**Kick-off: indoor delivery robot for hotels and offices**

Hotel groups and office operators want a robot that carries parcels, meals and linen from the front desk to a room door. Staff load it and send it off. The recipient takes the goods, and it returns to its dock. We plan 2,000 a year.

**Carrying**
- Two compartments, locked separately, each for 7.5 kg and at least 15 litres. Spills stay inside, and the compartments come out for washing.
- Powered opening within 4 s, pressing no harder than 75 N on a hand.
- With one loaded compartment open, 100 N down on its edge must not overturn the robot.

**Driving**
- 1.2 m/s loaded, and 5 hours between charges.
- Ramps up to 8 degrees. It must hold itself there with the power off.
- Lift sills 10 mm high, loaded, from a standstill.
- Floor space within 550 x 550 mm, height up to 1.1 m, turning on the spot in a 700 mm passage. Empty mass up to 65 kg.
- It must see people ahead and beside it, and stair edges whichever way it drives.

**Dock**
- Customers already own the docks. They meet two contact faces, 30 mm wide overall and 4 mm high, centred 54 and 79 mm above the floor. The dock presses each with up to 10 N and supplies 29.4 V at 6 A.

**Staff and guests**
- If it fails, staff get the goods out with a key and push it away, but cannot leave it free to roll on a ramp.
- An emergency stop within reach of a standing person.
- No screw heads in a standing guest's view. The battery is changed with the robot on its wheels.
- Carpet and hard floors, 5 to 35 °C, damp wiping.

We build electromechanical equipment. We have no press for drawing large metal panels, and a few people do final assembly with hand tools.

The designer's answer:

**1. What ramps, sills and hands ask**

I aim at 55 kg empty, so 70 kg loaded.
- Ramp: 70 × 9.81 × sin 8° = 96 N. With 20 N for carpet, each 140 mm drive wheel needs 116/2 × 0.07 = 4.1 N m.
- Sill: a 75 mm caster needs √(37.5² − 27.5²)/27.5 = 0.93 of its load to climb 10 mm. With about 205 N on it, that is 190 N.
- A hand on an open compartment tips the robot about its rear support, so that support goes far back.

**2. Turning in a 700 mm passage**

The drive wheels stand at mid-length, 344 mm apart, with one caster ahead and one behind on the centre line. The charging plate's corners then sweep a circle of about 525 mm. Three wheels would need no springs. But with the axle 150 mm behind the middle of a 496 mm base, the sweep is 2 × (248 + 150) = 796 mm, which is too wide.

Four wheels on a rigid frame fail on ramps. Driving forward, the casters touch 142 mm ahead of the axle and 198 mm behind it. At the foot of an 8 degree ramp the drive wheels would hang 142 × 198/340 × tan 8° = 11.6 mm in the air. So they are sprung, with 16 mm of travel down and 15 mm up, enough for 10 degrees.

**3. Grip without swaying**

Each wheel's aluminium carrier slides on two 12 mm steel rods. Four springs of about 60 N and the wheels' own weight put about 315 N on the drive wheels. The unsprung casters take the payload.

With both casters on the centre line, only the springs resist roll: about 4.4 N m a degree. The loaded robot's weight, about 0.34 m up, works against them with 70 × 9.81 × 0.34 × π/180 = 4.1 N m a degree. It would barely stand upright. A bent 12 mm steel bar couples the carriers and adds an estimated 120 N m a degree, while leaving them free to rise together.

**4. Motors inside the wheels**

Hub motors give 5 N m rated and 9 N m peak, against the 4.1 N m needed. At 164 rpm they reach 1.2 m/s. A 42 mm gearmotor on the axle line would rise to 70 + 21 + 15 = 106 mm, and the battery shelf lies at 99 mm.

Each hub has a spring-applied 5 N m brake. Two give 2 × 5/0.07 = 143 N, against 96 N on the ramp. A button behind the hatch lifts them only while it is held.

**5. A gap to see through**

The lidar stands in a 34 mm gap between base and cabin. A window in the front skin would see less than half the circle. From the gap, about 230 degrees ahead and to the sides are unbroken. The four posts, the column and two pins hide about 75 degrees behind. The hollow posts carry the cabin's cables.

A depth camera looks 30 degrees down from the front. Four sensors in the floor plate watch for stair edges and feet.

**6. Drawers instead of doors**

A hinged door would swing out some 300 mm and leave goods at the back of a deep hole. A drawer moves out 260 mm and brings about two thirds of the bin past the skin. The price is the tipping moment, so the rear caster stands 180 mm back, and the robot creeps forward before opening to trail it outward.

Each bin rides in an aluminium cradle on ball slides rated 35 kg a pair. The gearmotor turns a 20-tooth pulley, 40 mm a turn. At 150 rpm that is 100 mm/s, or 2.6 s. It could pull 0.4/0.00637 = 63 N, so its current is limited to 50 N in closing. In opening the ejector adds up to 28 N, which would make 78 N on a hand, so there the limit is 40 N.

**7. Locked, yet never trapped**

A solenoid bolt drops 4 mm behind a hook on the cradle and draws 6 mm. A spring ejector pushes with up to 28 N. At a friction of 0.2 that drags the bolt with 5.6 N at the hook, and with at least as much again in its guide. Its return spring adds 1.5 N, and the solenoid pulls only 8 N. The motor therefore takes the push off first.

Without power, a key lock behind the hatch draws the bolt by cable, and the ejector moves the drawer 20 mm, far enough to grip.

**8. Five hours, and cables that stay still**

The 25.2 V, 30 Ah pack holds 756 Wh. At 142 W it lasts 5.3 hours. Computer, main board and wheel driver stand on an upright tray behind the front skirt, where a fan blows through the computer's fins.

Motors, latches and switches sit on the drawer decks, so no drawer wire moves. Hub leads hang in slack loops. Three cabin harnesses plug in behind the front skirt. That skirt's own lead is long enough for it to come off before unplugging.

**9. Heavy below, light above**

The floor plate is 8 mm steel, 31 mm above the floor. Four pillars join it to a 4 mm top plate. The cabin frame has 3 mm aluminium sheet at top and bottom, four 20 x 20 mm aluminium profiles, and two drawer decks of 2 mm steel.

The skin is 3 mm ABS. Thermoformed panels need cheaper tools, but the shells and drawer fronts have 22 screw bosses. Gluing those on would mean 44,000 a year by hand. Moulding includes them and keeps the screws off the outside. The cabin splits into front, door surround and two sides, so each piece leaves its mould in one direction.

**Making**
- Plates, brackets, decks and cradles: laser-cut, then bent where needed. Clinched nuts give thin sheet full threads.
- Carriers: milled. Pillars and rods: turned, with the rods ground where the bushes run.
- Posts and uprights: sawn from extrusions.
- Skins and bins: injection moulded with draft. Visible skins are painted.
- Charging contacts: formed from brass strip.
- Bought: hub motors, casters, slides, gearmotors, latches, locks, screw caps, battery, computers and sensors.

**Assembly and service**
1. Fit casters, fan, floor sensors, roll bar and suspension to the floor plate, then the hub motors from below.
2. Add battery shelf and box, tray, pillars, top plate, base cover and lidar.
3. Build both drawer decks aside, join them to uprights and cabin floor, and lower this frame over two pins onto the posts.
4. Fit head deck, shells, bins, display, cap and bezel.
5. Slide in the battery, then fit skirts and hatch.

To change the battery, take off the rear skirt with its button's plug, the pack's plug and one stop plate. The skirt's screws are reached under the hem with a short angled key, through about 26 mm.

**Check against the brief**
- Compartments: met. A bolt and 7.5 kg each, about 18 and 20 litres to the rim against 15, closed floors that hold a spill about 45 mm deep, four thumb screws to remove each bin.
- Opening time: met, 2.6 s of 4 s. On a nearly flat pack it is 2.6 × 24/21 + 0.1 for the bolt = 3.1 s. The creep forward must be done on arrival, before the guest asks.
- Force on a hand: to be tested both ways, as the impact of a loaded drawer comes on top of the push. That is 50 N in closing, and 40 + 28 = 68 N from motor and ejector in the first few millimetres of opening.
- 100 N on an open drawer: to be tested. I estimate overturning at about 160 N with the rear caster trailing inward, but the front caster lifts at about 94 N. So the controller keeps the latches shut until the creep forward, or the drive into the dock, has turned the rear caster outward. The test must cover opening by key, when nothing turns it.
- Speed: 1.2 m/s at 164 rpm, but not shown on a nearly flat pack. The motor's loaded speed at 21 V must be had from its maker, and a faster winding chosen if it falls short. Endurance: to be tested. 5.3 hours is worked from an estimated draw and a new pack run flat, which leaves only 6 % in hand. Aged to the usual 80 %, the pack lasts 4.3 hours, so it must grow to 142 × 5/(0.8 × 25.2) = 35.2 Ah, or the draw fall to 121 W.
- Ramp and parking: met, 4.1 of 5 N m and 143 against 96 N.
- 10 mm sill from rest: missed by the sum, and at the limit. It needs 190 N. Peak pull is 257 N, but grip at a friction of 0.6 is only 189 N. Softer tyres, whose rubber has still to be chosen, must reach 0.7, for 0.7 × 315 = 220 N, to be tested on real floors; the drive wheels' own climb takes √(70² − 60²)/60 = 0.60.
- Size: met, 496 x 500 x 990 mm within 550 x 550 x 1100, turning in 525 of 700 mm. Mass: met by estimate, 55 of 65 kg.
- Sight ahead, to the sides and at stairs: to be tested. The view behind is broken, and there is no bumper. The controller therefore lets it reverse only as fast as the rear floor sensors can stop it short of a foot or a stair edge, a speed to be found by test.
- Dock: met, contacts 30 mm wide and 4 mm high at 54 and 79 mm. Under 10 N their 2 mm brass bends with 10 × 28/4/2.67 = 26 N/mm², far below yield, and the line for 6 A is fused at 8 A.
- Key release: to be tested. The ejector's last 20 N must beat about 16 N of drag from the dead motor.
- Pushing by hand: met while the pack has charge, with the brakes lifted only as long as the button is held. Missed with a flat pack, which cannot lift them. A small reserve battery must feed that button: 0.7 A at 25.2 V for ten minutes is 3 Wh. Its place, its charging and its input on the main board are still to be worked out.
- Emergency stop: missed. It sits 157 mm up on the rear skirt, where its wires stay in the base, so a standing person must stoop. It must move up to the side of the cap, about 920 mm high, which costs wires through a post and one more plug. Still to be worked out are a flat seat on the sloping cap, clear of display and aerials, and how the plug parts when the cap is lifted.
- Hidden screws: missed. From about 3 m, an eye 1.6 m up looks into the gap and sees the two heads on the lidar's ears. From 1.5 m beside an open drawer, it sees two more in the slide's runner, under the bin's overhang. All of these need dark caps. With a drawer open, four heads would show inside the bin's end wall, so push-on caps cover them, eight a robot.
- Battery change on its wheels: met, a 130 mm pack between pillars 136 mm apart.
- Your shop: met, no metal panel is drawn, and final assembly takes hand tools once nuts are clinched and bushes pressed in.
- Carpet, temperature and wiping: to be tested.

The model that follows doesn't have the softer tyres, the larger pack or lower draw, the screw caps on lidar and runners, the reserve battery or the raised emergency stop yet. All five must be made before it is released.

design.py (build123d, millimetres) builds the pieces and their assembly, and ends with product, the parts list, where each made piece names the folder of its shop programs. Its other words: bodies: what moves as one, the first standing still; joins: how the copies of a body hold; joints: a tree, each at 0 in the pose drawn; stops: copies that meet at the end of a range; loops: pins that close a linkage; couples: gears, screws, belts and cables; followers: pushed along until they touch; rolls: how it runs on the floor; springs: their two ends; cables: drawn only; order: each copy with the way it comes from, and how far; show: about six seconds of the product at work; along: threaded on before the wire is fixed; carries: the load of its use; yearly: how many are made in a year; spec: the ratings, loads, sizes and flows of such a product; drives: what moves each axis; tools: tool points with their payload; harnesses: wires and cables with their ends, holds and runs, cut to length. Part 1 of 4:

FILE: design.py
"""Indoor delivery robot: a round base on two sprung hub motors, and a cabin with two powered drawers."""

import math
from functools import cache

from build123d import *


# ---------------------------------------------------------------- outer sizes
# The camera face (front) looks toward -Y, the drawers open toward +Y.
WALL = 3
SEAM = 0.6
DRAFT, FINE_DRAFT = 1, 0.6
BOND = 0.1
FAR = 300

HEM_Z, HEM_R = 28, 244
CREASE_Z, CREASE_R = 95, 248
BASE_Z, BASE_R, BASE_EDGE_R = 253, 236, 6
STRIP_Z, STRIP_H, STRIP_ARC_R = 199, 15, 1100
CHANNEL_DEPTH = 7
MAT_R, MAT_T = 222, 0.5
DOCK_WINDOW_W, DOCK_WINDOW_H, DOCK_WINDOW_Z, DOCK_BEVEL = 73, 18, 228, 1.5
CHARGER_W, CHARGER_H, CHARGER_Z, CHARGER_CORNER_R = 160, 146, 118, 14
CHARGER_FACE_Y, CHARGER_SEAT_Y, CHARGER_WALL = -251, -225, 2.5
CONTACT_W, CONTACT_H, CONTACT_T, CONTACT_ZS = 30, 4, 2, (54, 79)
STOP_Z, STOP_CUP_D, STOP_SEAT_Y = 157, 40, 228
STOP_HOLE_D = 22.3  # IEC 60947-5-1 panel hole

CABIN_Z, CABIN_R = 287, 235
WAIST_Z, WAIST_R = 630, 217
SHOULDER_Z, SHOULDER_R, SHOULDER_TILT = 895, 225, 3.5
CAP_BAND, CAP_SEAM_TILT = 10, 2.5
TOP_Y, TOP_Z, TOP_R, TOP_TILT = 35, 940, 177, 16.5
BEZEL_R, BEZEL_T = 172, 2
SCREEN_W, SCREEN_H = 220, 138
ARCH_Z, ARCH_GAP, ARCH_LAP, LAP_T = 862, 1.6, 7, 2
FRONT_SEAM = ((154, CABIN_Z), (138, 470))
REAR_SEAM = ((184, CABIN_Z), (160, 530))
DOOR_FOOT, DOOR_WAIST, DOOR_HEAD = (149, 345), (134, 540), (154, 860)
DOOR_LOW_Z, DOOR_SPLIT_Z, DOOR_HIGH_Z = 335, 575, 846
DOOR_CORNER_R, DOOR_GAP = 14, 2
BEAD = ((-1.5, -1.5), (3, 2.2), (8.5, 4), (14.5, 2.4), (20.5, -1.5))  # distance from the door's edge, height
SCOOP_W, SCOOP_H, SCOOP_Z, SCOOP_BLEND_R = 184, 75, 850.5, 4
SCOOP_FLOOR_W, SCOOP_FLOOR_H = 130, 24
EYE_W, EYE_H, EYE_Y, EYE_Z, EYE_TILT = 120, 15, -194, 875, 30
HATCH_FOOT, HATCH_KNEE, HATCH_HEAD = (113, 880), (110, 916), (70, 975)
HATCH_CORNER_R = 16

POST_D, POST_X, POST_Y = 56, 160, 60
PIN_D, PIN_X, PIN_Y, PIN_HEX = 9, 54, -55, 13
COLUMN_D, COLUMN_Y = 39, 90
LIDAR_D, LIDAR_H, LIDAR_Y, LIDAR_EAR_X = 39, 32, -170, 30
WHEEL_D, WHEEL_W, WHEEL_X = 140, 44, 172
CASTER_D, CASTER_W, CASTER_YS, CASTER_TRAIL = 75, 50, (-160, 180), 18  # diameter and trail

# ---------------------------------------------------------------- fastening sizes
CLEAR = {3: 3.4, 4: 4.5, 5: 5.5, 6: 6.6, 8: 9, 10: 11}  # ISO 273, medium
PITCH = {3: 0.5, 4: 0.7, 5: 0.8, 6: 1, 8: 1.25, 10: 1.5}
BOSS_D, BOSS_HOLE = 8.4, 3.2
SMALL_BOSS_D, SMALL_BOSS_HOLE = 6.2, 2.4
RIB_T, RIB_H = 1.8, 5
SHELL_RIB_ZS = (440, 520, 620, 700, 770)
CHARGER_SCREW_X, CHARGER_SCREW_DZ = 62, 52
CHARGER_WIRE_HOLE, CHARGER_WIRE_D = (45, 140), 16
CONTACT_SCREW_X, CONTACT_FOOT_Y, CONTACT_PROUD = 24, -240, 0.6
TAB_W, TAB_T = 18, 2.5
SKIRT_TABS, FORK_W, FORK_Z = ((140, 178), (215, 75)), 36, 155
FLOOR_FLANGE, LOW_BOSS, LOW_BOSS_Z, SILL_SCREW = 195, 80, 388, (40, 207)
FRONT_BOSS, REAR_BOSS, HIGH_BOSS_Z = (118, -166), (40, 200), 864
SIDE_BOSS, SIDE_BOSS_Z = (200, 35), 822
MAGNET_D, MAGNET_T, LOW_MAGNET, HIGH_MAGNET = 10, 3, (49, 920), (35, 933)
PANEL_Y = -178
WELL_X, WELL_Y, WELL_DEPTH, BEZEL_MAGNET_D, BEZEL_MAGNET_T = 80, 94, 16, 8, 7
COVER_SCREW = (70, 150)
LIDAR_WIRE_D, TAPE_LEAD_X = 16, -55
STANDOFF_D = 4.2
CLINCH_HOLE, CLINCH_BODY = {3: 4.2, 4: 5.4}, {3: (6.3, 1.5), 4: (7.9, 2)}  # self-clinching nuts
INSERT_D, INSERT_L = 5, 6  # M4 heat-set insert
DRIVER_WAY_D, PANEL_PLAY = 10, 0.3

# ---------------------------------------------------------------- chassis
FLOOR_Z, FLOOR_T, FLOOR_R = 31, 8, 238
FLOOR_TOP = FLOOR_Z + FLOOR_T
PLATE_Z, PLATE_T, PLATE_R = 239, 4, 224
PLATE_TOP = PLATE_Z + PLATE_T
PILLAR_D, PILLAR_X, PILLAR_Y, PILLAR_L = 20, 78, 196, PLATE_Z - FLOOR_TOP
PILLAR_THREAD, END_THREAD = 20, 15
CASTER_H, CASTER_PLATE, CASTER_HOLES, CASTER_WELL_D = 92, 46, 36, 126
SWIVEL_R, SWIVEL_Z, KINGPIN_Z = 17, CASTER_H - 9, CASTER_D + 4
BRIDGE_T, BRIDGE_LEG_X, BRIDGE_END_X, BRIDGE_SCREW = 4, 66, 94, (85, 13)
BRIDGE_Y = 162
BRIDGE_SEATS = [abs(y) - BRIDGE_Y for y in CASTER_YS]  # the rear caster stands further out, under the open drawer
AXLE_Z, AXLE_D, AXLE_FLATS, AXLE_END_X = WHEEL_D / 2, 16, 14, 112
STATOR_D, STATOR_W, RIM_D = 92, 26, 104
BRAKE_D, BRAKE_W = 68, 16
HUB_BEARING_D, HUB_BEARING_BORE, HUB_BEARING_W, HUB_BEARING_X = 26, 17, 5, 14  # 6803
ROD_D, ROD_HEAD_D, ROD_X, ROD_Y, ROD_PLAY = 12, 15, 131, 40, 0.08
FOOT_SEAT_DEPTH, HEAD_SEAT_D, HEAD_SEAT_DEPTH = 3, 15.2, 1  # milled seats in both plates locate the rods
ROD_Z, ROD_L = FLOOR_TOP - FOOT_SEAT_DEPTH, FOOT_SEAT_DEPTH + PILLAR_L + HEAD_SEAT_DEPTH
CARRIER_W, CARRIER_L, CARRIER_H, CARRIER_CORNER_R = 34, 110, 70, 6
CARRIER_Z = AXLE_Z - AXLE_FLATS / 2 + 0.5
SLOT_W, SLOT_DEPTH = AXLE_D + 0.2, AXLE_FLATS - 0.5
CAP_T, CAP_L, CAP_SCREW, CAP_THREAD = 10, 48, (7.5, 14), 12
BUSH_D, BUSH_L, BUSH_GRIP = 16, 20, 0.04  # pressed in on a mandrel, which sizes the bore to H7
DROOP, BUMP = 16, 15  # the wheels keep the floor at the foot and the crest of a 10 degree ramp
SEAT_D, SEAT_T, SEAT_SPIGOT_D, SEAT_H, SEAT_BORE = 24, 3, 16.4, 8, 12.5
SEAT_Z = CARRIER_Z + CARRIER_H
SPRING_WIRE, SPRING_D, SPRING_COILS, SPRING_FREE, SPRING_L = 2, 21, 11, 83, 55
SPRING_TOP = SEAT_Z + SEAT_T + SPRING_L
ROD_RUN = SPRING_TOP + SEAT_T - ROD_Z
BUMP_RING_T = SPRING_L - 2 * (SEAT_H - SEAT_T) - BUMP
# The anti-roll bar lets the carriers rise and fall together, and resists roll with 120 N m a degree
BAR_D, BAR_BEND_R, BAR_Y, BAR_ARM_X, BAR_END_X, BAR_PIN_Y, BAR_PIN_Z = 12, 18, 108, 96, 138, 10, 92
BLOCK_W, BLOCK_L, BLOCK_H, BLOCK_X, BLOCK_SCREW_Y = 16, 38, 14, 69, 13
BAR_Z = FLOOR_TOP + BLOCK_H
BAR_ARM = math.hypot(BAR_Y - BAR_PIN_Y, BAR_PIN_Z - BAR_Z)
BAR_TILT = math.degrees(math.atan2(BAR_PIN_Z - BAR_Z, BAR_Y - BAR_PIN_Y))
BAR_SWING = [round(BAR_TILT - math.degrees(math.asin((BAR_PIN_Z - BAR_Z + rise) / BAR_ARM)), 2) for rise in (BUMP, -DROOP)]
SHOE_D, SHOE_L, SHOE_X, TRACK_L, TRACK_H, TRACK_DEPTH = 16, 20, 118.5, 56, 16.3, 25
BATTERY_W, BATTERY_L, BATTERY_H, PAD_T = 130, 220, 104, 6
SPACER_HEX, SPACER_L = 10, 60  # the shelf lies above the rear caster, so the battery slides out over it
BOX_T, BOX_Y, BOX_END_X, BOX_SCREW, BOX_HEADROOM = 2, 40, 88, (79, 93), 1
BOX_L, BOX_H = BATTERY_L + 2 * PAD_T, BATTERY_H + BOX_HEADROOM + BOX_T
BOX_Z, BOX_FRONT, BOX_REAR = FLOOR_TOP + SPACER_L + BOX_T, BOX_Y - BOX_L / 2, BOX_Y + BOX_L / 2
BATTERY_STOP_W, BATTERY_STOP_H, BATTERY_STOP_T, BATTERY_STOP_Z, BATTERY_STOP_SCREW_X = 210, 30, 3, 140, 97
# The tray stands upright behind the front skirt, with computer, main board and driver side by side on it
TRAY_T, TRAY_W, TRAY_ZS, TRAY_SCREW_X, TRAY_SCREW_ZS = 3, 408, (54, 206), 76, (126, 188)
TRAY_FACE = BOX_FRONT - TRAY_T
DRIVER_W, DRIVER_L, DRIVER_H, DRIVER_AT, DRIVER_SCREW = 97, 150, 31, (150, 130), (35, 71)
BOARD_T = 1.6
MAIN_W, MAIN_L, MAIN_AT, MAIN_STANDOFF = 130, 150, (0, 147), 12
MAIN_HOLES = [(x, y) for x in (-60, 60) for y in (-70, 0, 70)]
COMPUTER_W, COMPUTER_L, COMPUTER_H, COMPUTER_FIN_H, COMPUTER_AT, COMPUTER_SCREW = 120, 110, 34, 12, (-142, 128), (50, 63)
EAR_T = 2
DOCK_CAMERA_Y, DOCK_SCREW_X = -210, 41
FAN_W, FAN_T, FAN_HOLES, FAN_AT, FAN_INLET_D = 60, 15, 50, (-140, -113), 54  # it blows up through the computer's fins
FILTER_W, FILTER_T = 80, 2
# Four sensors look out and down under the hem, each over 90 degrees, for stair edges and for feet below the lidar's plane
CLIFF_R, CLIFF_ANGLE, CLIFF_TILT, CLIFF_EAR_Y = 220, 30, 25, 18
CLIFF_D, CLIFF_H, CLIFF_NOSE_D, CLIFF_NOSE_L = 24, 10, 16, FLOOR_T + 6.5
POST_WALL, POST_PORT_Y, POST_LOBE_D, CABLE_HOLE_D = 3, 21.5, 10, 28

# ---------------------------------------------------------------- cabin frame
PAN_Z, PAN_T, BELLY_R, BELLY_T = 291, 3, 228, 2
PAN_TOP = PAN_Z + PAN_T
POST_L = PAN_Z - PLATE_TOP
PIN_STUD, PIN_COLLAR, PIN_L, PIN_LEAD = 15, 2.5, 46, 1.5  # the pins pilot the cabin onto its posts
SPEAKER_D, SPEAKER_AT, SPEAKER_SCREW_X, SPEAKER_EAR_T = 50, (85, 20), 31, 3.5
HEAD_Z = 842
HEAD_TOP = HEAD_Z + PAN_T
UPRIGHT_W, UPRIGHT_X, UPRIGHT_Y, UPRIGHT_L = 20, 150, 105, HEAD_Z - PAN_TOP
UPRIGHT_SEAT_HOLE, UPRIGHT_CROSS_HOLE = 7.5, 5.2  # the screws' tips enter the cross holes, which set the decks' heights
LIP_T, T_NUT_L, T_NUT_H, T_NUT_NOSE = 1.8, 15, 3.8, 1.4  # the slot's lips are clamped flat between T-nut and deck

# ---------------------------------------------------------------- drawers
DECK_ZS = (332, 578)
DECK_T, DECK_HALF, DECK_FLANGE_H, DECK_FLANGE_Y, DECK_SCREW_ZS = 2, UPRIGHT_X - UPRIGHT_W / 2, 131, 150, (53, 123)
SLIDE_L, SLIDE_W, SLIDE_T, SLIDE_X, SLIDE_Z, SLIDE_WEB, SLIDE_COLLAR = 350, 35, 12.7, 116, 28, 1.2, 3.6
SLIDE_SCREW_YS, RUNNER_SCREW_YS = (-155, -60, 60, 155), (-135, 0, 135)
ANGLE_L, ANGLE_H, ANGLE_TOE_X, ANGLE_GAP, ANGLE_SCREW_X, ANGLE_SCREW_YS = 330, 38, 134, 80, 127, (55, 140)
CRADLE_Z, CRADLE_T, CRADLE_L = 12.5, 2, 324
SKID_H = 2.8
BIN_Z = CRADLE_Z + CRADLE_T + SKID_H
STROKE = 260
BIN_HS, BIN_WALL, BIN_CORNER_R = (219, 241), 2.5, 22
BIN_HALF, BIN_FRONT_Y, BIN_SHOULDER_Y, BIN_END_Y, BIN_END_HALF = 132, -164, 160, 194, 70
SUMP_HALF, SUMP_H, SUMP_INSET = 97.5, 30, 14  # the bin's floor sinks between the slides
BIN_SCREW_X, BIN_SCREW_INSET, SUMP_SCREW_X, SUMP_SCREW_YS = 50, 50, 75, (0, 148)
SUMP_BOSS_D, SUMP_BOSS_H, THUMB_D, THUMB_H, THUMB_L = 10, 7, 16, 3.5, 8
BIN_DIP_L, BIN_DIP_H = 220, 30
MOTOR_Y, MOTOR_Z, MOTOR_D, MOTOR_L, MOTOR_SHAFT_D, MOTOR_SCREW_X = -185, 22, 28, 78, 5, 11.5
BRACKET_T, MOTOR_FOOT_X = 2, 34
PULLEY_TEETH, BELT_PITCH, PULLEY_R = 20, 2, 6.1  # GT2: 40 mm a turn
BELT_W, BELT_T, BELT_Z, IDLER_Y, IDLER_H = 6, 0.6, 2.8, 170, 10.2
CLAMP_W, CLAMP_L, CLAMP_H, CLAMP_SLIT, CLAMP_TOOTH_D, CLAMP_TEETH = 20, 30, 10, 0.7, 1.2, 14
CLAMP_Y, CLAMP_SCREW_X, CLAMP_SCREW_DY = -130, 14, 9
KEEPER_W, KEEPER_L, KEEPER_X, KEEPER_Y, KEEPER_SCREW_DY = 10, 40, 32, -130, 9
BUFFER_D, BUFFER_H, STOP_PIN_D, STUD_L = 10, 10, 7, 6
SWITCH_X, SWITCH_Y, SWITCH_L, SWITCH_W = 49.5, 138, 23, 8  # 1 from the keeper
SWITCH_PEG_D, SWITCH_PEG_X = 2.4, 8
# The solenoid stands ahead of the bin, and its bolt drops behind the striker's hook. 1250 ampere-turns pull 8 N at 6 from a conical pole
LATCH_X, LATCH_Y, LATCH_Z = -59, -177, 22
SOLENOID_D, SOLENOID_L, PLUNGER_D, PLUNGER_L, POLE_L, TAIL_D = 26, 52, 11, 26, 8, 3
NOSE_D, NOSE_L, CLAW_Z, CLAW_L, FERRULE_Z = 16, 7, 54, 13, 78
BOLT_D, BOLT_FLAT, BOLT_Z, BOLT_STROKE = 9, 3, CRADLE_Z - 4, 6  # 4 behind the hook when locked, 2 clear of it when drawn
LATCH_BRACKET_T, LATCH_LEG_X, LATCH_TOE_X, LATCH_SCREW_X, LATCH_SCREW_YS, LATCH_SCREW_HOLE = 3, -76, -96, -88, (-176, -148), 5
STRIKER_W, STRIKER_X, STRIKER_SCREW_YS, HOOK_L, HOOK_Y = 12, -65, (-145, -100), 8, LATCH_Y - BOLT_FLAT - 0.3
# The ejector pushes an unlatched drawer out against its dead motor (16 N); under power the motor takes its push off the bolt first
EJECTOR_X, EJECTOR_Y, EJECTOR_W, EJECTOR_L, EJECTOR_H, EJECTOR_EAR_T, EJECTOR_SCREW = -42, -126, 12, 72, 11, 2.5, (10, 25)
KICK, KICK_D, KICK_Z, KICK_Y, KICK_ROD_L = 20, 6, 6, EJECTOR_Y + EJECTOR_L / 2 + 4, 32
RELEASE_D, RELEASE_HOLE_D, KEY_TURN = 3, 10, 90
LOCK_X, LOCK_Y, LOCK_D, LOCK_H, LOCK_NOSE_D = 76, -173, 19, 54, 12
LOCK_CORE_D, LOCK_CORE_L, LOCK_PLUG_D, LOCK_PLUG_L = 15, 28, 10, 22
DRAWER_BOARD_W, DRAWER_BOARD_H, DRAWER_BOARD_Z, DRAWER_BOARD_HOLE, DRAWER_STANDOFF = 96, 56, 78, (43, 23), 10
BOARD_PLATE_W, BOARD_PLATE_H, BOARD_PLATE_SCREW_Y = 138, 62, 62

# ---------------------------------------------------------------- head
DISPLAY_W, DISPLAY_H, DISPLAY_SCREW = 232, 150, (88, 55)
DISPLAY_BOX_W, DISPLAY_BOX_H, DISPLAY_BOX_T = 130, 90, 22
STAND_W, STAND_LEG_Y, STAND_SCREW = 200, 112, (85, 126)
CAMERA_W, CAMERA_H, CAMERA_T, CAMERA_BACK, CAMERA_SCREW_X = 124, 29, 26, 33, 47.5
PANEL_W, PANEL_TOP, PANEL_SCREW = 112, 939, (40, -120)
BUTTON_D, BUTTON_L, BUTTON_X, BUTTON_Z = 16, 24, 18, 927
AERIAL_X, AERIAL_Y = 176, 0

# ---------------------------------------------------------------- sockets and cable holds
UP, DOWN, FRONT, REAR, LEFT, RIGHT = [0, 0, 1], [0, 0, -1], [0, -1, 0], [0, 1, 0], [-1, 0, 0], [1, 0, 0]
MOUNT_W, MOUNT_H = 13, 4
SOCKET_SIZES = {"XT60 2": (13.7, 6.4, 8.5), "MR30 3": (12.1, 5.9, 6.5), "JST PH 4": (10.2, 4.9, 5),
                "JST XH 2": (7.7, 6.1, 5.5), "JST XH 4": (12.7, 6.1, 5.5), "JST PH 2": (6.2, 4.9, 5),
                "JST PH 7": (16.2, 4.9, 5), "JST GH 4": (6.6, 4.6, 3.5), "pluggable 3.81 4": (16.4, 11.4, 6.5),
                "USB-A": (12.5, 5.1, 12.5), "USB-C": (8.4, 2.6, 7), "RJ45": (11.9, 6.8, 13.5), "SMA": (4.6, 4.6, 4.5)}
SOCKETS = {
    "Battery": {"power": ("XT60 2", (35, BATTERY_L / 2, 80), REAR, UP)},
    "Wheel driver": {port: (kind, (-DRIVER_W / 2, y, 19), LEFT, REAR) for port, kind, y in (
        ("bus", "JST PH 4", 56), ("power", "XT60 2", 36), ("sensors -1", "JST PH 7", 13), ("phases -1", "MR30 3", -7),
        ("sensors 1", "JST PH 7", -27), ("phases 1", "MR30 3", -47))},
    "Computer": {port: (kind, (x, COMPUTER_L / 2, 13), REAR, RIGHT) for port, kind, x in (
        ("display", "RJ45", -44), ("camera", "USB-A", -23), ("dock", "USB-A", -1), ("lidar", "USB-A", 21), ("power", "pluggable 3.81 4", 44))},
    "Display": {
        "power": ("JST XH 2", (DISPLAY_BOX_W / 2, 25, -29), RIGHT, REAR), "speaker": ("JST PH 2", (0, -DISPLAY_BOX_H / 2, -31), FRONT, RIGHT),
        "data": ("RJ45", (-DISPLAY_BOX_W / 2, 25, -29), LEFT, REAR),
        **{f"aerial {way[0]}": ("SMA", (way[0] * DISPLAY_BOX_W / 2, -15, -29), way, REAR) for way in (LEFT, RIGHT)}},
    "Lidar": {"data": ("JST GH 4", (0, 0, 0), DOWN, RIGHT)},
    "Cliff sensor": {"bus": ("JST GH 4", (0, 0, CLIFF_H), UP, RIGHT)},
    "Depth camera": {"data": ("USB-C", (0, 0, 0), DOWN, RIGHT)},
    "Emergency stop button": {"contacts": ("JST XH 4", (0, 0, -32), DOWN, RIGHT)},
}

SIDES = (-1, 1)
CORNERS = [(sx, sy) for sx in SIDES for sy in SIDES]


def slope(degrees):
    return math.tan(math.radians(degrees))


def four(x, y):
    return [(sx * x, sy * y) for sx, sy in CORNERS]


def pair(x, y):
    return [(sx * x, y) for sx in SIDES]


def level(z):
    return Plane.XY.offset(z)


def across(y):
    """The upright plane at y: its axes are the product's X and Z, its normal points to -Y."""
    return Plane.XZ.offset(-y)


def leaning(z, degrees, y=0):
    return Plane(Pos(0, y, z) * Rot(-degrees, 0, 0))


TOP_PLANE = leaning(TOP_Z, TOP_TILT, TOP_Y)
SEAM_PLANE = leaning(SHOULDER_Z - CAP_BAND, CAP_SEAM_TILT)
EYE_PLANE = Plane(Pos(0, EYE_Y, EYE_Z) * Rot(90 + EYE_TILT, 0, 0))


# ---------------------------------------------------------------- features
def rounds(plane, spots, d, length, draft=0):
    """Round bosses or holes that stand on a plane; draft widens them."""
    way, far_d = plane.z_dir * math.copysign(1, length), d + 2 * abs(length) * slope(draft)
    seats = [Plane(plane.from_local_coords(spot), x_dir=plane.x_dir, z_dir=way) for spot in spots]
    return [Solid.make_cone(d / 2, far_d / 2, abs(length), seat) if draft else Solid.make_cylinder(d / 2, abs(length), seat) for seat in seats]


def holes(plane, spots, d, depth, draft=0):
    add(rounds(plane, spots, d, depth, draft), mode=Mode.SUBTRACT)


def block(xs, ys, zs):
    (x0, x1), (y0, y1), (z0, z1) = sorted(xs), sorted(ys), sorted(zs)
    return Solid.make_box(x1 - x0, y1 - y0, z1 - z0, Plane((x0, y0, z0)))


def above(plane):
    return Solid.make_cylinder(2 * FAR, FAR, plane)


def turned(*profile):
    """A body of revolution about Z through (radius, z) points."""
    return Solid.revolve(Face(Wire.make_polygon([(r, 0, z) for r, z in profile])), 360, Axis.Z)


def drafted(outline, plane, length, draft, grow=0):
    """outline(grow) drawn from a plane over a length; draft widens it."""
    ends = ((plane, grow), (plane.offset(length), grow + abs(length) * slope(draft)))
    return Solid.make_loft([outline(g).face().outer_wire().moved(p.location) for p, g in ends], ruled=True)


def oblong(width, height, radius=None, at=(0, 0)):
    """A rounded rectangle, or without a radius a slot, as an outline that can grow."""
    def outline(grow):
        with BuildSketch() as sketch:
            with Locations(at):
                if radius:
                    RectangleRounded(width + 2 * grow, height + 2 * grow, radius + grow)
                else:
                    SlotOverall(width + 2 * grow, height + 2 * grow)
        return sketch.sketch
    return outline


def on_arc(points, z):
    """The first coordinate at height z of the arc through three points."""
    a, b, c = (complex(*p) for p in points)
    w = (c - a) / (b - a)
    centre = a + (b - a) * (w - abs(w) ** 2) / (w - w.conjugate())
    return centre.real + math.copysign(math.sqrt(abs(a - centre) ** 2 - (z - centre.imag) ** 2), b.real - centre.real)


# ---------------------------------------------------------------- skin of the base
def base_r(z):
    z1, r1 = (BASE_Z, BASE_R) if z > CREASE_Z else (HEM_Z, HEM_R)
    return CREASE_R + (r1 - CREASE_R) * (z - CREASE_Z) / (z1 - CREASE_Z)


def base_body(inset, low=0, high=FAR):
    zs = [low, *[CREASE_Z] * (low < CREASE_Z), high]
    return turned((0, low), *[(base_r(z) - inset, z) for z in zs], (0, high))


def smile(z):
    """All that lies above the light strip's curve, which dips to z at front and rear."""
    centre, drop = STRIP_Z + STRIP_ARC_R, FAR * slope(DRAFT)
    radius = centre - z
    section = [(-FAR, 0), (-FAR, radius + drop), (0, radius), (FAR, radius + drop), (FAR, 0)]
    return Solid.revolve(Face(Wire.make_polygon([(0, y, centre + r) for y, r in section])), 360, Axis((0, 0, centre), (0, 1, 0)))


def half(way, gap=SEAM / 2):
    return block((-FAR, FAR), (way * gap, way * (FAR - 10)), (-10, 4 * FAR))


CHARGER_OUTLINE = oblong(CHARGER_W, CHARGER_H, CHARGER_CORNER_R, (0, CHARGER_Z))
CHARGER_SCREWS = [(x, CHARGER_Z + dz) for x, dz in four(CHARGER_SCREW_X, CHARGER_SCREW_DZ)]
CONTACT_SCREWS = [spot for z in CONTACT_ZS for spot in pair(CONTACT_SCREW_X, z)]
DOCK_OUTLINE = oblong(DOCK_WINDOW_W, DOCK_WINDOW_H, at=(0, DOCK_WINDOW_Z))
TAPE_LEAD_Z = STRIP_Z + 5
TAPE_LEAD = (TAPE_LEAD_X, -math.sqrt((base_r(TAPE_LEAD_Z) - CHANNEL_DEPTH) ** 2 - TAPE_LEAD_X ** 2), TAPE_LEAD_Z)


def skirt_body(way, inset):
    """The skirt with the light channel, and the charging pocket (front) or the stop button's cup (rear)."""
    channel = smile(STRIP_Z - inset) - base_body(inset + CHANNEL_DEPTH, CREASE_Z, FAR + 10)
    if way < 0:
        hollow = drafted(CHARGER_OUTLINE, across(CHARGER_SEAT_Y + inset), 40, DRAFT, inset + SEAM / 2)
    else:
        hollow = rounds(across(STOP_SEAT_Y - inset), [(0, STOP_Z)], STOP_CUP_D - 4 + 1.6 * inset, -40, 12)[0]
    return base_body(inset) - channel - hollow


def skirt_screws(way):
    return [spot for x, y in SKIRT_TABS for spot in pair(x, way * y)]


def skirt(way, drilled):
    """It ends below the base cover, so it slides off once its four screws are out."""
    hem = turned((0, HEM_Z + 1), (HEM_R - 10, HEM_Z + 1), (HEM_R + 20, HEM_Z - 2), (HEM_R + 20, BASE_Z), (0, BASE_Z))
    with BuildPart() as part:
        add((skirt_body(way, 0) & hem) & half(way))
        add([skirt_body(way, WALL), smile(STRIP_Z + STRIP_H)], mode=Mode.SUBTRACT)
        # Four tabs lie under the floor plate, and two forks straddle the pillars
        for x, y in skirt_screws(way):
            section = oblong(TAB_W, TAB_T, 0.5, (x, FLOOR_Z - TAB_T / 2))
            add(drafted(section, across(y - way * 7), -way * 65, FINE_DRAFT, -12 * slope(FINE_DRAFT)) & base_body(1))
        for x, y in pair(PILLAR_X, way * PILLAR_Y):
            fork = drafted(oblong(FORK_W, RIB_T, 0.5, (x, FORK_Z)), across(y + way), -way * 45, FINE_DRAFT)
            add((fork & skirt_body(way, 1)) - rounds(level(FORK_Z - 5), [(x, y)], PILLAR_D + SEAM, 10))
        if drilled:
            holes(level(FLOOR_Z + 1), skirt_screws(way), CLEAR[5], -2 * TAB_T)
    return part.part


def make_front_skirt(drilled=True):
    with BuildPart() as part:
        add(skirt(-1, drilled))
        holes(across(CHARGER_SEAT_Y), CHARGER_SCREWS, CLEAR[4], -WALL)
        holes(across(CHARGER_SEAT_Y), [CHARGER_WIRE_HOLE], CHARGER_WIRE_D, -WALL)
        holes(across(TAPE_LEAD[1] - 3), [TAPE_LEAD[::2]], 7, -12)
    return part.part


def make_rear_skirt(drilled=True):
    with BuildPart() as part:
        add(skirt(1, drilled))
        holes(across(STOP_SEAT_Y), [(0, STOP_Z)], STOP_HOLE_D, WALL)
    return part.part


def make_light_strip():
    with BuildPart() as part:
        add(base_body(0, CREASE_Z, BASE_Z) & half(-1))
        add(base_body(WALL), mode=Mode.SUBTRACT)
        add(smile(STRIP_Z + BOND), mode=Mode.INTERSECT)
        add(smile(STRIP_Z + STRIP_H), mode=Mode.SUBTRACT)
    return part.part


def cover_body(inset):
    body = base_body(inset, CREASE_Z, BASE_Z - inset).rotate(Axis.Z, 45)
    return body.fillet(BASE_EDGE_R - inset, body.edges().filter_by(GeomType.CIRCLE).sort_by(Axis.Z)[-1:])


def dock_opening(grow, draft=DRAFT):
    return drafted(DOCK_OUTLINE, across(12 - BASE_R), FAR / 2, draft, grow)


COVER_BOSSES = ((pair(PIN_X, PIN_Y), CLEAR[5]), (pair(LIDAR_EAR_X, LIDAR_Y), CLEAR[3] + 0.8), (pair(*COVER_SCREW), CLEAR[4]))


def make_base_cover():
    under = BASE_Z - WALL
    with BuildPart() as part:
        add(cover_body(0))
        add(cover_body(WALL), mode=Mode.SUBTRACT)
        add(smile(STRIP_Z + STRIP_H + SEAM / 2), mode=Mode.INTERSECT)
        add(dock_opening(0), mode=Mode.SUBTRACT)
        skin = part.faces().sort_by_distance((FAR, -FAR, BASE_Z - 2 * BASE_EDGE_R))[0]
        chamfer(skin.inner_wires()[0].edges(), DOCK_BEVEL)
        # Bosses and a ring rib stand on the top plate
        add(turned((125.4, PLATE_TOP + 0.5), (126.6, PLATE_TOP + 0.5), (126.9, under), (125.1, under)))
        for spots, d in COVER_BOSSES:
            add(rounds(level(PLATE_TOP), spots, d + 4, under - PLATE_TOP, DRAFT))
            holes(level(PLATE_TOP), spots, d, BASE_Z - PLATE_TOP)
        holes(level(BASE_Z), pair(*COVER_SCREW), 9.4, -2.6, -45)
        holes(level(under), four(POST_X, POST_Y), POST_D + 1.5, WALL)
        holes(level(under), [(0, COLUMN_Y)], COLUMN_D + 1.5, WALL)
        holes(level(under), [(0, LIDAR_Y)], LIDAR_WIRE_D, WALL)
    return part.part


def make_dock_window():
    with BuildPart() as part:
        add(dock_opening(0, -DRAFT) & base_body(DOCK_BEVEL))
        add(dock_opening(2.5, -DRAFT) & base_body(WALL + BOND))
        add(base_body(WALL + 1.6), mode=Mode.SUBTRACT)
    return part.part


def charger_body(inset):
    body = drafted(CHARGER_OUTLINE, across(CHARGER_SEAT_Y + inset), CHARGER_SEAT_Y - CHARGER_FACE_Y, -DRAFT, -inset)
    return body.fillet(4 - inset, body.faces().sort_by(Axis.Y)[0].edges())


def make_charging_plate():
    inside = CHARGER_FACE_Y + CHARGER_WALL
    with BuildPart() as part:
        add(charger_body(0))
        add(charger_body(CHARGER_WALL), mode=Mode.SUBTRACT)
        for y, spots, d, hole in ((CHARGER_SEAT_Y, CHARGER_SCREWS, BOSS_D, BOSS_HOLE),
                                  (CONTACT_FOOT_Y, CONTACT_SCREWS, SMALL_BOSS_D, SMALL_BOSS_HOLE)):
            add(rounds(across(y), spots, d, y - inside, FINE_DRAFT))
            holes(across(y), spots, hole, y - inside, -FINE_DRAFT)
        for z in CONTACT_ZS:
            add(drafted(oblong(CONTACT_W, CONTACT_H, 0.1, (0, z)), across(inside), CHARGER_WALL, DRAFT, 0.3), mode=Mode.SUBTRACT)
    return part.part


# ---------------------------------------------------------------- skin of the cabin
def cabin_r(z):
    return on_arc(((CABIN_R, CABIN_Z), (WAIST_R, WAIST_Z), (SHOULDER_R, SHOULDER_Z)), z)


def cabin_depth(x, z, inset=0):
    return math.sqrt((cabin_r(z) - inset) ** 2 - x ** 2)


@cache
def cabin_body(inset):
    """The waisted drum. The outer one has a bevelled hem; inner ones run past it."""
    low, high = CABIN_Z - 10 * bool(inset) - inset, TOP_Z + inset
    flank = [Vector(cabin_r(z) - inset, 0, z) for z in (low, WAIST_Z, high)]
    rest = Wire.make_polygon([flank[2], (0, 0, high), (0, 0, low + 1), flank[0] + Vector(-8, 0, 1), flank[0]], close=False)
    return Solid.revolve(Face(Wire([Edge.make_three_point_arc(*flank), *rest.edges()])), 360, Axis.Z)


def arch_outline(grow):
    """The left side shell's edge, seen from the side."""
    line = []
    for step in range(-12, 13):
        z = ARCH_Z - (step / 12) ** 2 * (ARCH_Z - CABIN_Z + 6)
        seam = (*(FRONT_SEAM if step < 0 else REAR_SEAM), (cabin_r(ARCH_Z), ARCH_Z))
        line.append(Vector(math.copysign(cabin_depth(on_arc(seam, z), z), step) if step else 0, z))
    ways = [(line[min(k + 1, 24)] - line[max(k - 1, 0)]).normalized() for k in range(25)]
    points = [p + Vector(-w.Y, w.X) * grow for p, w in zip(line, ways)]
    return Face(Wire([Edge.make_spline(points, parameters=list(range(25))), Edge.make_line(points[-1], points[0])]))


def arch(side, grow):
    """The room of a side shell; it narrows outward, and is true to size half way."""
    return drafted(arch_outline, Plane.YZ.offset(side * 110), side * 180, -DRAFT, grow + 70 * slope(DRAFT))


def door_outline(grow):
    def left(point):
        return -point[0], point[1]
    with BuildSketch() as sketch:
        with BuildLine():
            ThreePointArc(DOOR_FOOT, DOOR_WAIST, DOOR_HEAD)
            ThreePointArc(DOOR_HEAD, (0, DOOR_HIGH_Z), left(DOOR_HEAD))
            ThreePointArc(left(DOOR_HEAD), left(DOOR_WAIST), left(DOOR_FOOT))
            ThreePointArc(left(DOOR_FOOT), (0, DOOR_LOW_Z), DOOR_FOOT)
        make_face()
        fillet(sketch.vertices(), DOOR_CORNER_R)
        if grow:
            offset(amount=grow)
    return sketch.sketch


def doorway(grow):
    return drafted(door_outline, across(130), -120, -DRAFT, grow + 60 * slope(DRAFT))


def bead(inset):
    """The raised frame round the two fronts."""
    edges = door_outline(0).face().outer_wire().order_edges()
    hand = math.copysign(1, sum((edge @ 0.5).X * (edge % 0.5).Y for edge in edges))
    loops = []
    for distance, height in BEAD:
        runs = [[edge @ (k / 8) + (edge % (k / 8)).cross(Vector(0, 0, hand * distance)) for k in range(9)] for edge in edges]
        loops.append(Wire([Edge.make_spline([Vector(p.X, cabin_depth(p.X, p.Y, inset - height), p.Y) for p in run],
                                            parameters=list(range(9))) for run in runs]))
    return Solid(Shell([*Shell.make_loft(loops).faces(), *Shell.make_loft([loops[-1], loops[0]], ruled=True).faces()])).fix()


def scoop(inset):
    """The camera's recess: a bowl that opens from the leaning window face to the skin."""
    floor = oblong(SCOOP_FLOOR_W, SCOOP_FLOOR_H)(0.75 * inset).face().outer_wire().order_edges()
    mouth = oblong(SCOOP_W - 1.5 * inset, SCOOP_H, at=(0, SCOOP_Z))(0.85 * inset).face().outer_wire().order_edges()
    loops = []
    for rise in (0, 0.1, 0.25, 0.45, 0.7, 1):
        edges = []
        for low, high in zip(floor, mouth):
            points = []
            for k in range(9):
                a, m = EYE_PLANE.offset(-inset).from_local_coords(low @ (k / 8)), high @ (k / 8)
                y = a.Y + (-CABIN_R - a.Y) * rise
                share = (y - a.Y) / (-cabin_depth(m.X, m.Y, inset) - a.Y)
                share = 1.8 * share / (1 + 0.8 * share)
                points.append(Vector(a.X + (m.X - a.X) * share, y, a.Z + (m.Y - a.Z) * share))
            edges.append(Edge.make_spline(points, parameters=list(range(9))))
        loops.append(Wire(edges))
    return Solid.make_loft(loops)


def ribs(zs, within):
    """Hoop ribs on the inside of the cabin's skin"""
    return [turned((r - RIB_H, z - RIB_T / 3), (r + 2, z - RIB_T * 0.57), (r + 2, z + RIB_T * 0.57), (r - RIB_H, z + RIB_T / 3)) & within
            for z in zs for r in [cabin_r(z) - WALL]]


def shell_bosses(way, seats):
    """Screw bosses that run from their seats along way into the cabin's skin, and their pilot holes"""
    posts, pilots = [], []
    for seat in map(Vector, seats):
        along, aside = seat.dot(Vector(way)), abs(seat.X if way[1] else seat.Y)
        plane = Plane(seat, z_dir=way)
        posts += rounds(plane, [(0, 0)], BOSS_D, 40, FINE_DRAFT)
        pilots += rounds(plane, [(0, 0)], BOSS_HOLE, cabin_depth(aside + BOSS_HOLE / 2, seat.Z, WALL) - along - 0.3, -FINE_DRAFT)
    return posts, pilots


def bin_end_y(drawer, height):
    return BIN_END_Y - (BIN_HS[drawer] - height) * slope(DRAFT)


FRONT_SEATS = [(x, y, LOW_BOSS_Z) for x, y in pair(LOW_BOSS, -FLOOR_FLANGE)] + [(x, y, HIGH_BOSS_Z) for x, y in pair(*FRONT_BOSS)]
REAR_SEATS = [(x, y, HIGH_BOSS_Z) for x, y in pair(*REAR_BOSS)]
LEFT_SEATS = [(-FLOOR_FLANGE, s * LOW_BOSS, LOW_BOSS_Z) for s in SIDES] + [(-SIDE_BOSS[0], s * SIDE_BOSS[1], SIDE_BOSS_Z) for s in SIDES]
DOOR_SEATS = [[(s * BIN_SCREW_X, bin_end_y(k, h + BOSS_D / 2), DECK_ZS[k] + BIN_Z + h)
               for h in (BIN_SCREW_INSET, BIN_HS[k] - BIN_SCREW_INSET) for s in SIDES] for k in (0, 1)]


def trim_main_shell(way):
    add(half(way), mode=Mode.INTERSECT)
    add([above(SEAM_PLANE.offset(-SEAM)), *[arch(side, ARCH_GAP / 2) for side in SIDES]], mode=Mode.SUBTRACT)


def make_front_shell():
    posts, pilots = shell_bosses((0, -1, 0), FRONT_SEATS)
    with BuildPart() as part:
        add(cabin_body(0) - scoop(0))
        fillet(part.faces().sort_by(SortBy.AREA)[-1].inner_wires()[0].edges(), SCOOP_BLEND_R)
        trim_main_shell(-1)
        add(cabin_body(WALL) - scoop(WALL) - posts - ribs(SHELL_RIB_ZS, half(-1, 185)), mode=Mode.SUBTRACT)
        add(pilots, mode=Mode.SUBTRACT)
        window = oblong(EYE_W, EYE_H)(0.5).face().moved(Pos(0, -1, 0) * EYE_PLANE.location)
        extrude(window, 2 * WALL, dir=(0, 1, 0), mode=Mode.SUBTRACT)
    return part.part


def make_door_surround(drilled=True):
    posts, pilots = shell_bosses((0, 1, 0), REAR_SEATS)
    with BuildPart() as part:
        add(cabin_body(0) + bead(0))
        trim_main_shell(1)
        add(doorway(DOOR_GAP / 2), mode=Mode.SUBTRACT)
        # Two lugs lie on the cabin floor, and are screwed down through the doorway
        lugs = [drafted(oblong(TAB_W, TAB_T, 0.5, (x, PAN_TOP + TAB_T / 2)), across(y - 7), -40, FINE_DRAFT, -14 * slope(FINE_DRAFT))
                for x, y in pair(*SILL_SCREW)]
        add(cabin_body(WALL) + bead(WALL) - posts - lugs, mode=Mode.SUBTRACT)
        add(pilots, mode=Mode.SUBTRACT)
        if drilled:
            holes(level(PAN_TOP - 1), pair(*SILL_SCREW), CLEAR[5], 2 * TAB_T)
    return part.part


@cache
def make_left_shell():
    posts, pilots = shell_bosses((-1, 0, 0), LEFT_SEATS)
    lap = WALL + SEAM / 2
    with BuildPart() as part:
        # The edge steps in and laps behind the front shell and the door surround
        add(cabin_body(0) & arch(-1, ARCH_LAP))
        add(arch(-1, -ARCH_GAP / 2) + cabin_body(lap), mode=Mode.INTERSECT)
        room = (cabin_body(WALL) & arch(-1, -ARCH_GAP / 2 - LAP_T)) + cabin_body(lap + LAP_T)
        add(room - posts - ribs(SHELL_RIB_ZS, block((-FAR, -200), (-FAR, FAR), (0, TOP_Z))), mode=Mode.SUBTRACT)
        add(pilots, mode=Mode.SUBTRACT)
    return part.part


def make_right_shell():
    with BuildPart() as part:
        mirror(make_left_shell(), about=Plane.YZ)
    return part.part


def drawer_front(drawer):
    posts, pilots = shell_bosses((0, 1, 0), DOOR_SEATS[drawer])
    middle = DOOR_SPLIT_Z + SIDES[drawer] * (FAR + DOOR_GAP / 2)
    with BuildPart() as part:
        add(cabin_body(0) & doorway(-DOOR_GAP / 2))
        add(drafted(oblong(2 * FAR, 2 * FAR, 10, (0, middle)), across(130), -120, -DRAFT, 60 * slope(DRAFT)), mode=Mode.INTERSECT)
        add(cabin_body(WALL) - posts - ribs([DECK_ZS[drawer] + dz for dz in (90, 150)], half(1, 180)), mode=Mode.SUBTRACT)
        add(pilots, mode=Mode.SUBTRACT)
    return part.part


def make_lower_front():
    return drawer_front(0)


def make_upper_front():
    return drawer_front(1)


# ---------------------------------------------------------------- skin of the head
@cache
def cap_body(inset):
    """A short band on the shoulder, then a cone up to the leaning top."""
    sections = ((SHOULDER_R - inset, leaning(SHOULDER_Z - CAP_BAND - 4 * bool(inset), CAP_SEAM_TILT)),
                (SHOULDER_R - inset - 0.3, leaning(SHOULDER_Z - 0.6 * inset, SHOULDER_TILT)),
                (TOP_R - 0.6 * inset, TOP_PLANE.offset(-inset)))
    body = Solid.make_loft([Wire.make_circle(r, plane) for r, plane in sections], ruled=True)
    creases = body.edges().filter_by(lambda edge: edge.is_closed).sort_by(SortBy.LENGTH)[:2]
    return body.fillet(4.5 - inset, creases)


def cap_seats(inset):
    """The bezel's seat, and four screw wells under the bezel"""
    lean = TOP_TILT + 5
    seat = rounds(TOP_PLANE.offset(-BEZEL_T - BOND - inset), [(0, 0)], 2 * BEZEL_R + SEAM + 0.2 * inset, 10, lean)[0]
    return seat + rounds(TOP_PLANE.offset(WALL - WELL_DEPTH - inset), four(WELL_X, WELL_Y), 11 + 1.4 * inset, WELL_DEPTH, lean)


def hatch_outline(grow):
    right = (HATCH_FOOT, HATCH_KNEE, HATCH_HEAD)
    with BuildSketch() as sketch:
        Polygon(*right, *[(-x, z) for x, z in reversed(right)], align=None)
        fillet(sketch.vertices().sort_by(Axis.Y)[2:], HATCH_CORNER_R)
        offset(amount=grow, kind=Kind.INTERSECTION)
    return sketch.sketch


def hatchway(grow):
    return drafted(hatch_outline, across(-124), 120, -DRAFT, grow + 1.3)


def make_top_cap():
    with BuildPart() as part:
        add(cap_body(0) - cap_seats(0))
        add(cap_body(WALL) - cap_seats(WALL), mode=Mode.SUBTRACT)
        add(hatchway(SEAM / 2), mode=Mode.SUBTRACT)
        opening = oblong(DISPLAY_W, DISPLAY_H, 2)(2).face().moved(TOP_PLANE.offset(-BEZEL_T).location)
        extrude(opening, 2 * WALL, dir=(0, 0, -1), mode=Mode.SUBTRACT)
        holes(TOP_PLANE.offset(WALL - WELL_DEPTH), four(WELL_X, WELL_Y), CLEAR[4], -WALL, TOP_TILT + 2)
    return part.part


MAGNETS = pair(*LOW_MAGNET) + pair(*HIGH_MAGNET)


def make_hatch():
    seat = across(PANEL_Y - 0.3)
    with BuildPart() as part:
        add(cap_body(0) & hatchway(-SEAM / 2))
        # Four sleeves carry the magnets
        add(cap_body(WALL) - rounds(seat, MAGNETS, MAGNET_D + 3.4, 40, FINE_DRAFT), mode=Mode.SUBTRACT)
        add([pin & cap_body(WALL + 0.3) for pin in rounds(seat, MAGNETS, MAGNET_D - 1, 40, -FINE_DRAFT)], mode=Mode.SUBTRACT)
        holes(seat, MAGNETS, MAGNET_D + BOND, MAGNET_T - 0.3)
    return part.part


def make_bezel():
    with BuildPart() as part:
        with BuildSketch():
            Circle(BEZEL_R)
            RectangleRounded(SCREEN_W + 1, SCREEN_H + 1, 1.5, mode=Mode.SUBTRACT)
        extrude(amount=BEZEL_T)
    return part.part


def make_camera_window():
    with BuildPart() as part:
        with BuildSketch():
            SlotOverall(SCOOP_FLOOR_W + 2, SCOOP_FLOOR_H + 2)
        extrude(amount=BEZEL_T)
    return part.part


# ---------------------------------------------------------------- bins
def bin_outline(grow, inset=0, half_width=BIN_HALF):
    right = ((BIN_HALF, BIN_FRONT_Y), (BIN_HALF, BIN_SHOULDER_Y), (BIN_END_HALF, BIN_END_Y))
    with BuildSketch() as sketch:
        Polygon(*right, *[(-x, y) for x, y in reversed(right)], align=None)
        if inset:
            offset(amount=-inset, kind=Kind.INTERSECTION)
            Rectangle(2 * half_width, 2 * FAR, mode=Mode.INTERSECT)
        fillet(sketch.vertices(), BIN_CORNER_R)
        if grow:
            offset(amount=grow)
    return sketch.sketch


def sump_outline(grow):
    return bin_outline(grow, SUMP_INSET, SUMP_HALF)


def bin_body(drawer, inset):
    tiers = [drafted(outline, level(top + inset), foot - top, -DRAFT, -inset)
             for outline, foot, top in ((sump_outline, 0, SUMP_H + 1), (bin_outline, SUMP_H, BIN_HS[drawer]))]
    sump, tub = (tier.fillet(7 - inset, tier.faces().sort_by(Axis.Z)[0].edges()) for tier in tiers)
    body = (sump + tub).solid()
    ledge = body.faces().filter_by(Plane.XY).sort_by(Axis.Z)[1]
    return body.fillet(1.5 + inset, ledge.inner_wires()[0].edges())


BIN_FLOOR_SCREWS = [spot for y in SUMP_SCREW_YS for spot in pair(SUMP_SCREW_X, y)]


def bin_dip(drawer, grow=0):
    """The side walls dip in the middle, so that a hand reaches in."""
    top, end = BIN_HS[drawer] - grow, BIN_DIP_L / 2
    with BuildSketch(Plane.YZ.offset(-FAR)) as sketch:
        Polygon((-end - 10, top + 10), (BIN_DIP_H - end, top - BIN_DIP_H), (end - BIN_DIP_H, top - BIN_DIP_H), (end + 10, top + 10), align=None)
        fillet(sketch.vertices().sort_by(Axis.Y)[:2], BIN_DIP_H)
    return Solid.extrude(sketch.sketch.face(), (2 * FAR, 0, 0))

def drawer_bin(drawer, drilled=True):
    with BuildPart() as part:
        add(bin_body(drawer, 0))
        add([bin_body(drawer, BIN_WALL), bin_dip(drawer)], mode=Mode.SUBTRACT)
        # Two skids keep the floor above the screw heads on the cradle; the four bosses are blind, so the floor holds a spill
        add([drafted(oblong(RIB_T, 2 * SUMP_SCREW_YS[1] - 20, 0.5, (side * SUMP_SCREW_X, 0)), Plane.XY, -SKID_H, -DRAFT) for side in SIDES])
        for height in (-SKID_H, SUMP_BOSS_H):
            add(rounds(Plane.XY, BIN_FLOOR_SCREWS, SUMP_BOSS_D, height, -DRAFT))
        fillet(part.edges().filter_by(lambda edge: edge.is_closed).filter_by_position(Axis.Z, SUMP_BOSS_H - 1, SUMP_BOSS_H + 1), BIN_WALL)
        holes(level(-SKID_H), BIN_FLOOR_SCREWS, INSERT_D, SKID_H + SUMP_BOSS_H - BIN_WALL, -FINE_DRAFT)
        if drilled:
            holes(across(BIN_END_Y), [(x, z - DECK_ZS[drawer] - BIN_Z) for x, _, z in DOOR_SEATS[drawer]], CLEAR[4] + 0.5, 10)
    return part.part


def make_lower_bin():
    return drawer_bin(0)


def make_upper_bin():
    return drawer_bin(1)


# ---------------------------------------------------------------- sheet metal features
def bent(plane, line, t, span):
    """Sheet along a centre line in a plane, bent at an inner radius of one thickness, over a span along the normal."""
    line = [Vector(*p) for p in line]
    normals = [Vector(a.Y - b.Y, b.X - a.X).normalized() for a, b in zip(line, line[1:])]
    turns = list(zip(normals[:1] + normals, normals + normals[-1:]))
    skins = {side: [p + (m + n) * (side * t / 2 / (1 + m.dot(n))) for p, (m, n) in zip(line, turns)] for side in SIDES}
    section = Face(Wire.make_polygon(skins[-1] + skins[1][::-1]))
    for side in SIDES:
        for corner, (m, n) in list(zip(skins[side], turns))[1:-1]:
            section = section.fillet_2d(t if side * m.cross(n).Z > 0 else 2 * t, [section.vertices().sort_by_distance(corner)[0]])
    return Solid.extrude(section.moved(plane.offset(span[0]).location), plane.z_dir * (span[1] - span[0]))


def flange(axis, reach, z, t, tip, span):
    """A flange whose outer face lies at reach along X or Y, on a sheet with its underside at z."""
    wall = reach - math.copysign(t / 2, reach)
    line = [(wall - math.copysign(4 * t, reach), z + t / 2), (wall, z + t / 2), (wall, tip)]
    return bent(Plane.XZ, line, t, [-s for s in span]) if axis == "X" else bent(Plane.YZ, line, t, span)


def hat(leg_x, end_x, height, t, width):
    right = [(leg_x, height - t / 2), (leg_x, t / 2), (end_x, t / 2)]
    return bent(Plane.XZ, [(-x, z) for x, z in reversed(right)] + right, t, (-width / 2, width / 2))


def circles(spots, d):
    with Locations(*spots):
        Circle(d / 2, mode=Mode.SUBTRACT)


def shifted(spots, dx, dy):
    return [(x + dx, y + dy) for x, y in spots]


def symmetric(right):
    return [*right, *[(-x, y) for x, y in reversed(right)]]


def drill_depth(d, thread):
    return thread + 3 * PITCH[d]


def tapped(plane, spots, d, thread):
    """Blind tapped holes that go in against the plane's normal, with the drill's point."""
    core, depth = (d - PITCH[d]) / 2, drill_depth(d, thread)
    hole = turned((0, 0), (d / 2 + 0.3, 0), (d / 2, -0.3), (d / 2, -thread), (core, -thread), (core, -depth), (0, -depth - core * slope(31)))
    add([hole.moved(plane.location * Pos(*spot)) for spot in spots], mode=Mode.SUBTRACT)


def underside(z):
    return Plane((0, 0, z), x_dir=(-1, 0, 0), z_dir=(0, 0, -1))


def tab_notches(x, y):
    with Locations(*four(x, y + 27)):
        RectangleRounded(TAB_W + 4, 42, 2, mode=Mode.SUBTRACT)


# ---------------------------------------------------------------- chassis
BRIDGE_SCREWS = [spot for side in SIDES for spot in shifted(four(*BRIDGE_SCREW), 0, side * BRIDGE_Y)]
CASTER_SCREWS = four(CASTER_HOLES / 2, CASTER_HOLES / 2)
FAN_SCREWS = four(FAN_HOLES / 2, FAN_HOLES / 2)
CLIFFS = [Rot(0, 0, 90 * (1 - sy) - sx * sy * CLIFF_ANGLE) * Pos(0, CLIFF_R, FLOOR_TOP) for sx, sy in CORNERS]
CLIFF_PORTS, CLIFF_SCREWS = ([tuple((place * Pos(0, y)).position)[:2] for place in CLIFFS] for y in (0, -CLIFF_EAR_Y))
SKIRT_SCREWS = skirt_screws(-1) + skirt_screws(1)
BOX_SCREWS = shifted(four(*BOX_SCREW), 0, BOX_Y)
BLOCK_SCREWS = shifted(four(BLOCK_X, BLOCK_SCREW_Y), 0, BAR_Y)
BATTERY_STOP_SCREWS = pair(BATTERY_STOP_SCREW_X, BATTERY_STOP_Z)
TRAY_SCREWS = [spot for z in TRAY_SCREW_ZS for spot in pair(TRAY_SCREW_X, z)]
MAIN_SCREWS = shifted(MAIN_HOLES, *MAIN_AT)
DRIVER_SCREWS = shifted(four(*DRIVER_SCREW), *DRIVER_AT)
COMPUTER_SCREWS = shifted(four(*COMPUTER_SCREW), *COMPUTER_AT)
POST_PORTS = [(0, side * POST_PORT_Y) for side in SIDES]
POST_SCREWS = [spot for x, y in four(POST_X, POST_Y) for spot in shifted(POST_PORTS, x, y)]


def make_floor_plate(milled=True):
    with BuildPart() as part:
        with BuildSketch():
            Circle(FLOOR_R)
            with Locations(*pair(WHEEL_X, 0)):
                RectangleRounded(WHEEL_W + 10, WHEEL_D + 6, 10, mode=Mode.SUBTRACT)
            # Hub motor and axle cap come out downward
            with Locations(*pair(ROD_X, 0)):
                RectangleRounded(CARRIER_W + 10, CAP_L + 10, 5, mode=Mode.SUBTRACT)
            circles([(0, y) for y in CASTER_YS], CASTER_WELL_D)
            with Locations((0, CASTER_YS[1])):
                Rectangle(CASTER_WELL_D, CASTER_WELL_D, align=(Align.CENTER, Align.MIN), mode=Mode.SUBTRACT)
            # Air comes in under the fan and leaves at the opposite corner
            circles([FAN_AT], FAN_INLET_D)
            with Locations((-FAN_AT[0], -FAN_AT[1])), GridLocations(0, 16, 1, 3):
                SlotOverall(38, 8, mode=Mode.SUBTRACT)
            circles(CLIFF_PORTS, CLIFF_NOSE_D + 0.5)
            for tab in SKIRT_TABS:
                tab_notches(*tab)
            circles(four(PILLAR_X, PILLAR_Y), CLEAR[10])
            circles(four(ROD_X, ROD_Y), CLEAR[6])
            circles(BOX_SCREWS, 6)
            circles(BRIDGE_SCREWS + BLOCK_SCREWS, 5)
            circles(SKIRT_SCREWS + CLIFF_SCREWS + shifted(FAN_SCREWS, *FAN_AT), 4)
        extrude(amount=FLOOR_T)
        if milled:
            holes(level(FLOOR_T), four(ROD_X, ROD_Y), ROD_D, -FOOT_SEAT_DEPTH)
    return part.part


def make_top_plate(milled=True):
    with BuildPart() as part:
        with BuildSketch():
            Circle(PLATE_R)
            with Locations((0, -105)):
                RectangleRounded(130, 70, 15, mode=Mode.SUBTRACT)
            circles(four(POST_X, POST_Y), CABLE_HOLE_D)
            circles([(0, LIDAR_Y)], LIDAR_WIRE_D)
            circles(four(PILLAR_X, PILLAR_Y), CLEAR[10])
            circles(four(ROD_X, ROD_Y) + [(0, COLUMN_Y)], CLEAR[6])
            circles(POST_SCREWS, CLEAR[5])
            circles(pair(PIN_X, PIN_Y) + pair(*COVER_SCREW), 4)
            circles(pair(DOCK_SCREW_X, DOCK_CAMERA_Y) + pair(LIDAR_EAR_X, LIDAR_Y), 3)
        extrude(amount=PLATE_T)
        if milled:
            holes(Plane.XY, four(ROD_X, ROD_Y), HEAD_SEAT_D, HEAD_SEAT_DEPTH)
    return part.part


def spacer(d, length, thread_d, thread):
    with BuildPart() as part:
        with BuildSketch():
            Circle(d / 2)
        extrude(amount=length)
        chamfer(part.edges().filter_by(GeomType.CIRCLE), 0.5)
        for end in (level(length), underside(0)):
            tapped(end, [(0, 0)], thread_d, thread)
    return part.part


def make_pillar():
    return spacer(PILLAR_D, PILLAR_L, 10, PILLAR_THREAD)


def make_column():
    return spacer(COLUMN_D, POST_L, 6, END_THREAD)


def make_guide_rod():
    """Its shoulder holds the spring down, so the top plate goes on and comes off unloaded."""
    run, head = (ROD_D - ROD_PLAY) / 2, ROD_HEAD_D / 2
    with BuildPart() as part:
        add(turned((0, 0), (run - 0.5, 0), (run, 0.5), (run, ROD_RUN), (head, ROD_RUN), (head, ROD_L - 0.5), (head - 0.5, ROD_L), (0, ROD_L)))
        for end in (level(ROD_L), underside(0)):
            tapped(end, [(0, 0)], 6, END_THREAD)
    return part.part


def make_anti_roll_bar():
    with BuildPart() as part:
        with BuildLine() as line:
            FilletPolyline(*symmetric([(BAR_END_X, -BAR_ARM), (BAR_ARM_X, -BAR_ARM), (BAR_ARM_X, 0)]), radius=BAR_BEND_R)
        with BuildSketch(Plane.YZ.offset(BAR_END_X)), Locations((-BAR_ARM, 0)):
            Circle(BAR_D / 2)
        sweep(path=line.wire())
        chamfer(part.faces().filter_by(Plane.YZ).edges(), 0.5)
    return part.part


def make_wheel_carrier():
    with BuildPart() as part:
        with BuildSketch():
            RectangleRounded(CARRIER_W, CARRIER_L, CARRIER_CORNER_R)
            circles([(0, side * ROD_Y) for side in SIDES], BUSH_D)
        extrude(amount=CARRIER_H)
        chamfer(part.edges().filter_by(lambda edge: edge.is_closed), 0.5)
        add(block((-CARRIER_W, CARRIER_W), (-SLOT_W / 2, SLOT_W / 2), (0, SLOT_DEPTH)), mode=Mode.SUBTRACT)
        tapped(underside(0), four(*CAP_SCREW), 6, CAP_THREAD)
        # The track for the anti-roll bar's shoe; its floor keeps the bar centred
        with BuildSketch(Plane.YZ.offset(-CARRIER_W / 2)), Locations((0, BAR_PIN_Z - CARRIER_Z)):
            SlotOverall(TRACK_L, TRACK_H)
        extrude(amount=TRACK_DEPTH, mode=Mode.SUBTRACT)
    return part.part
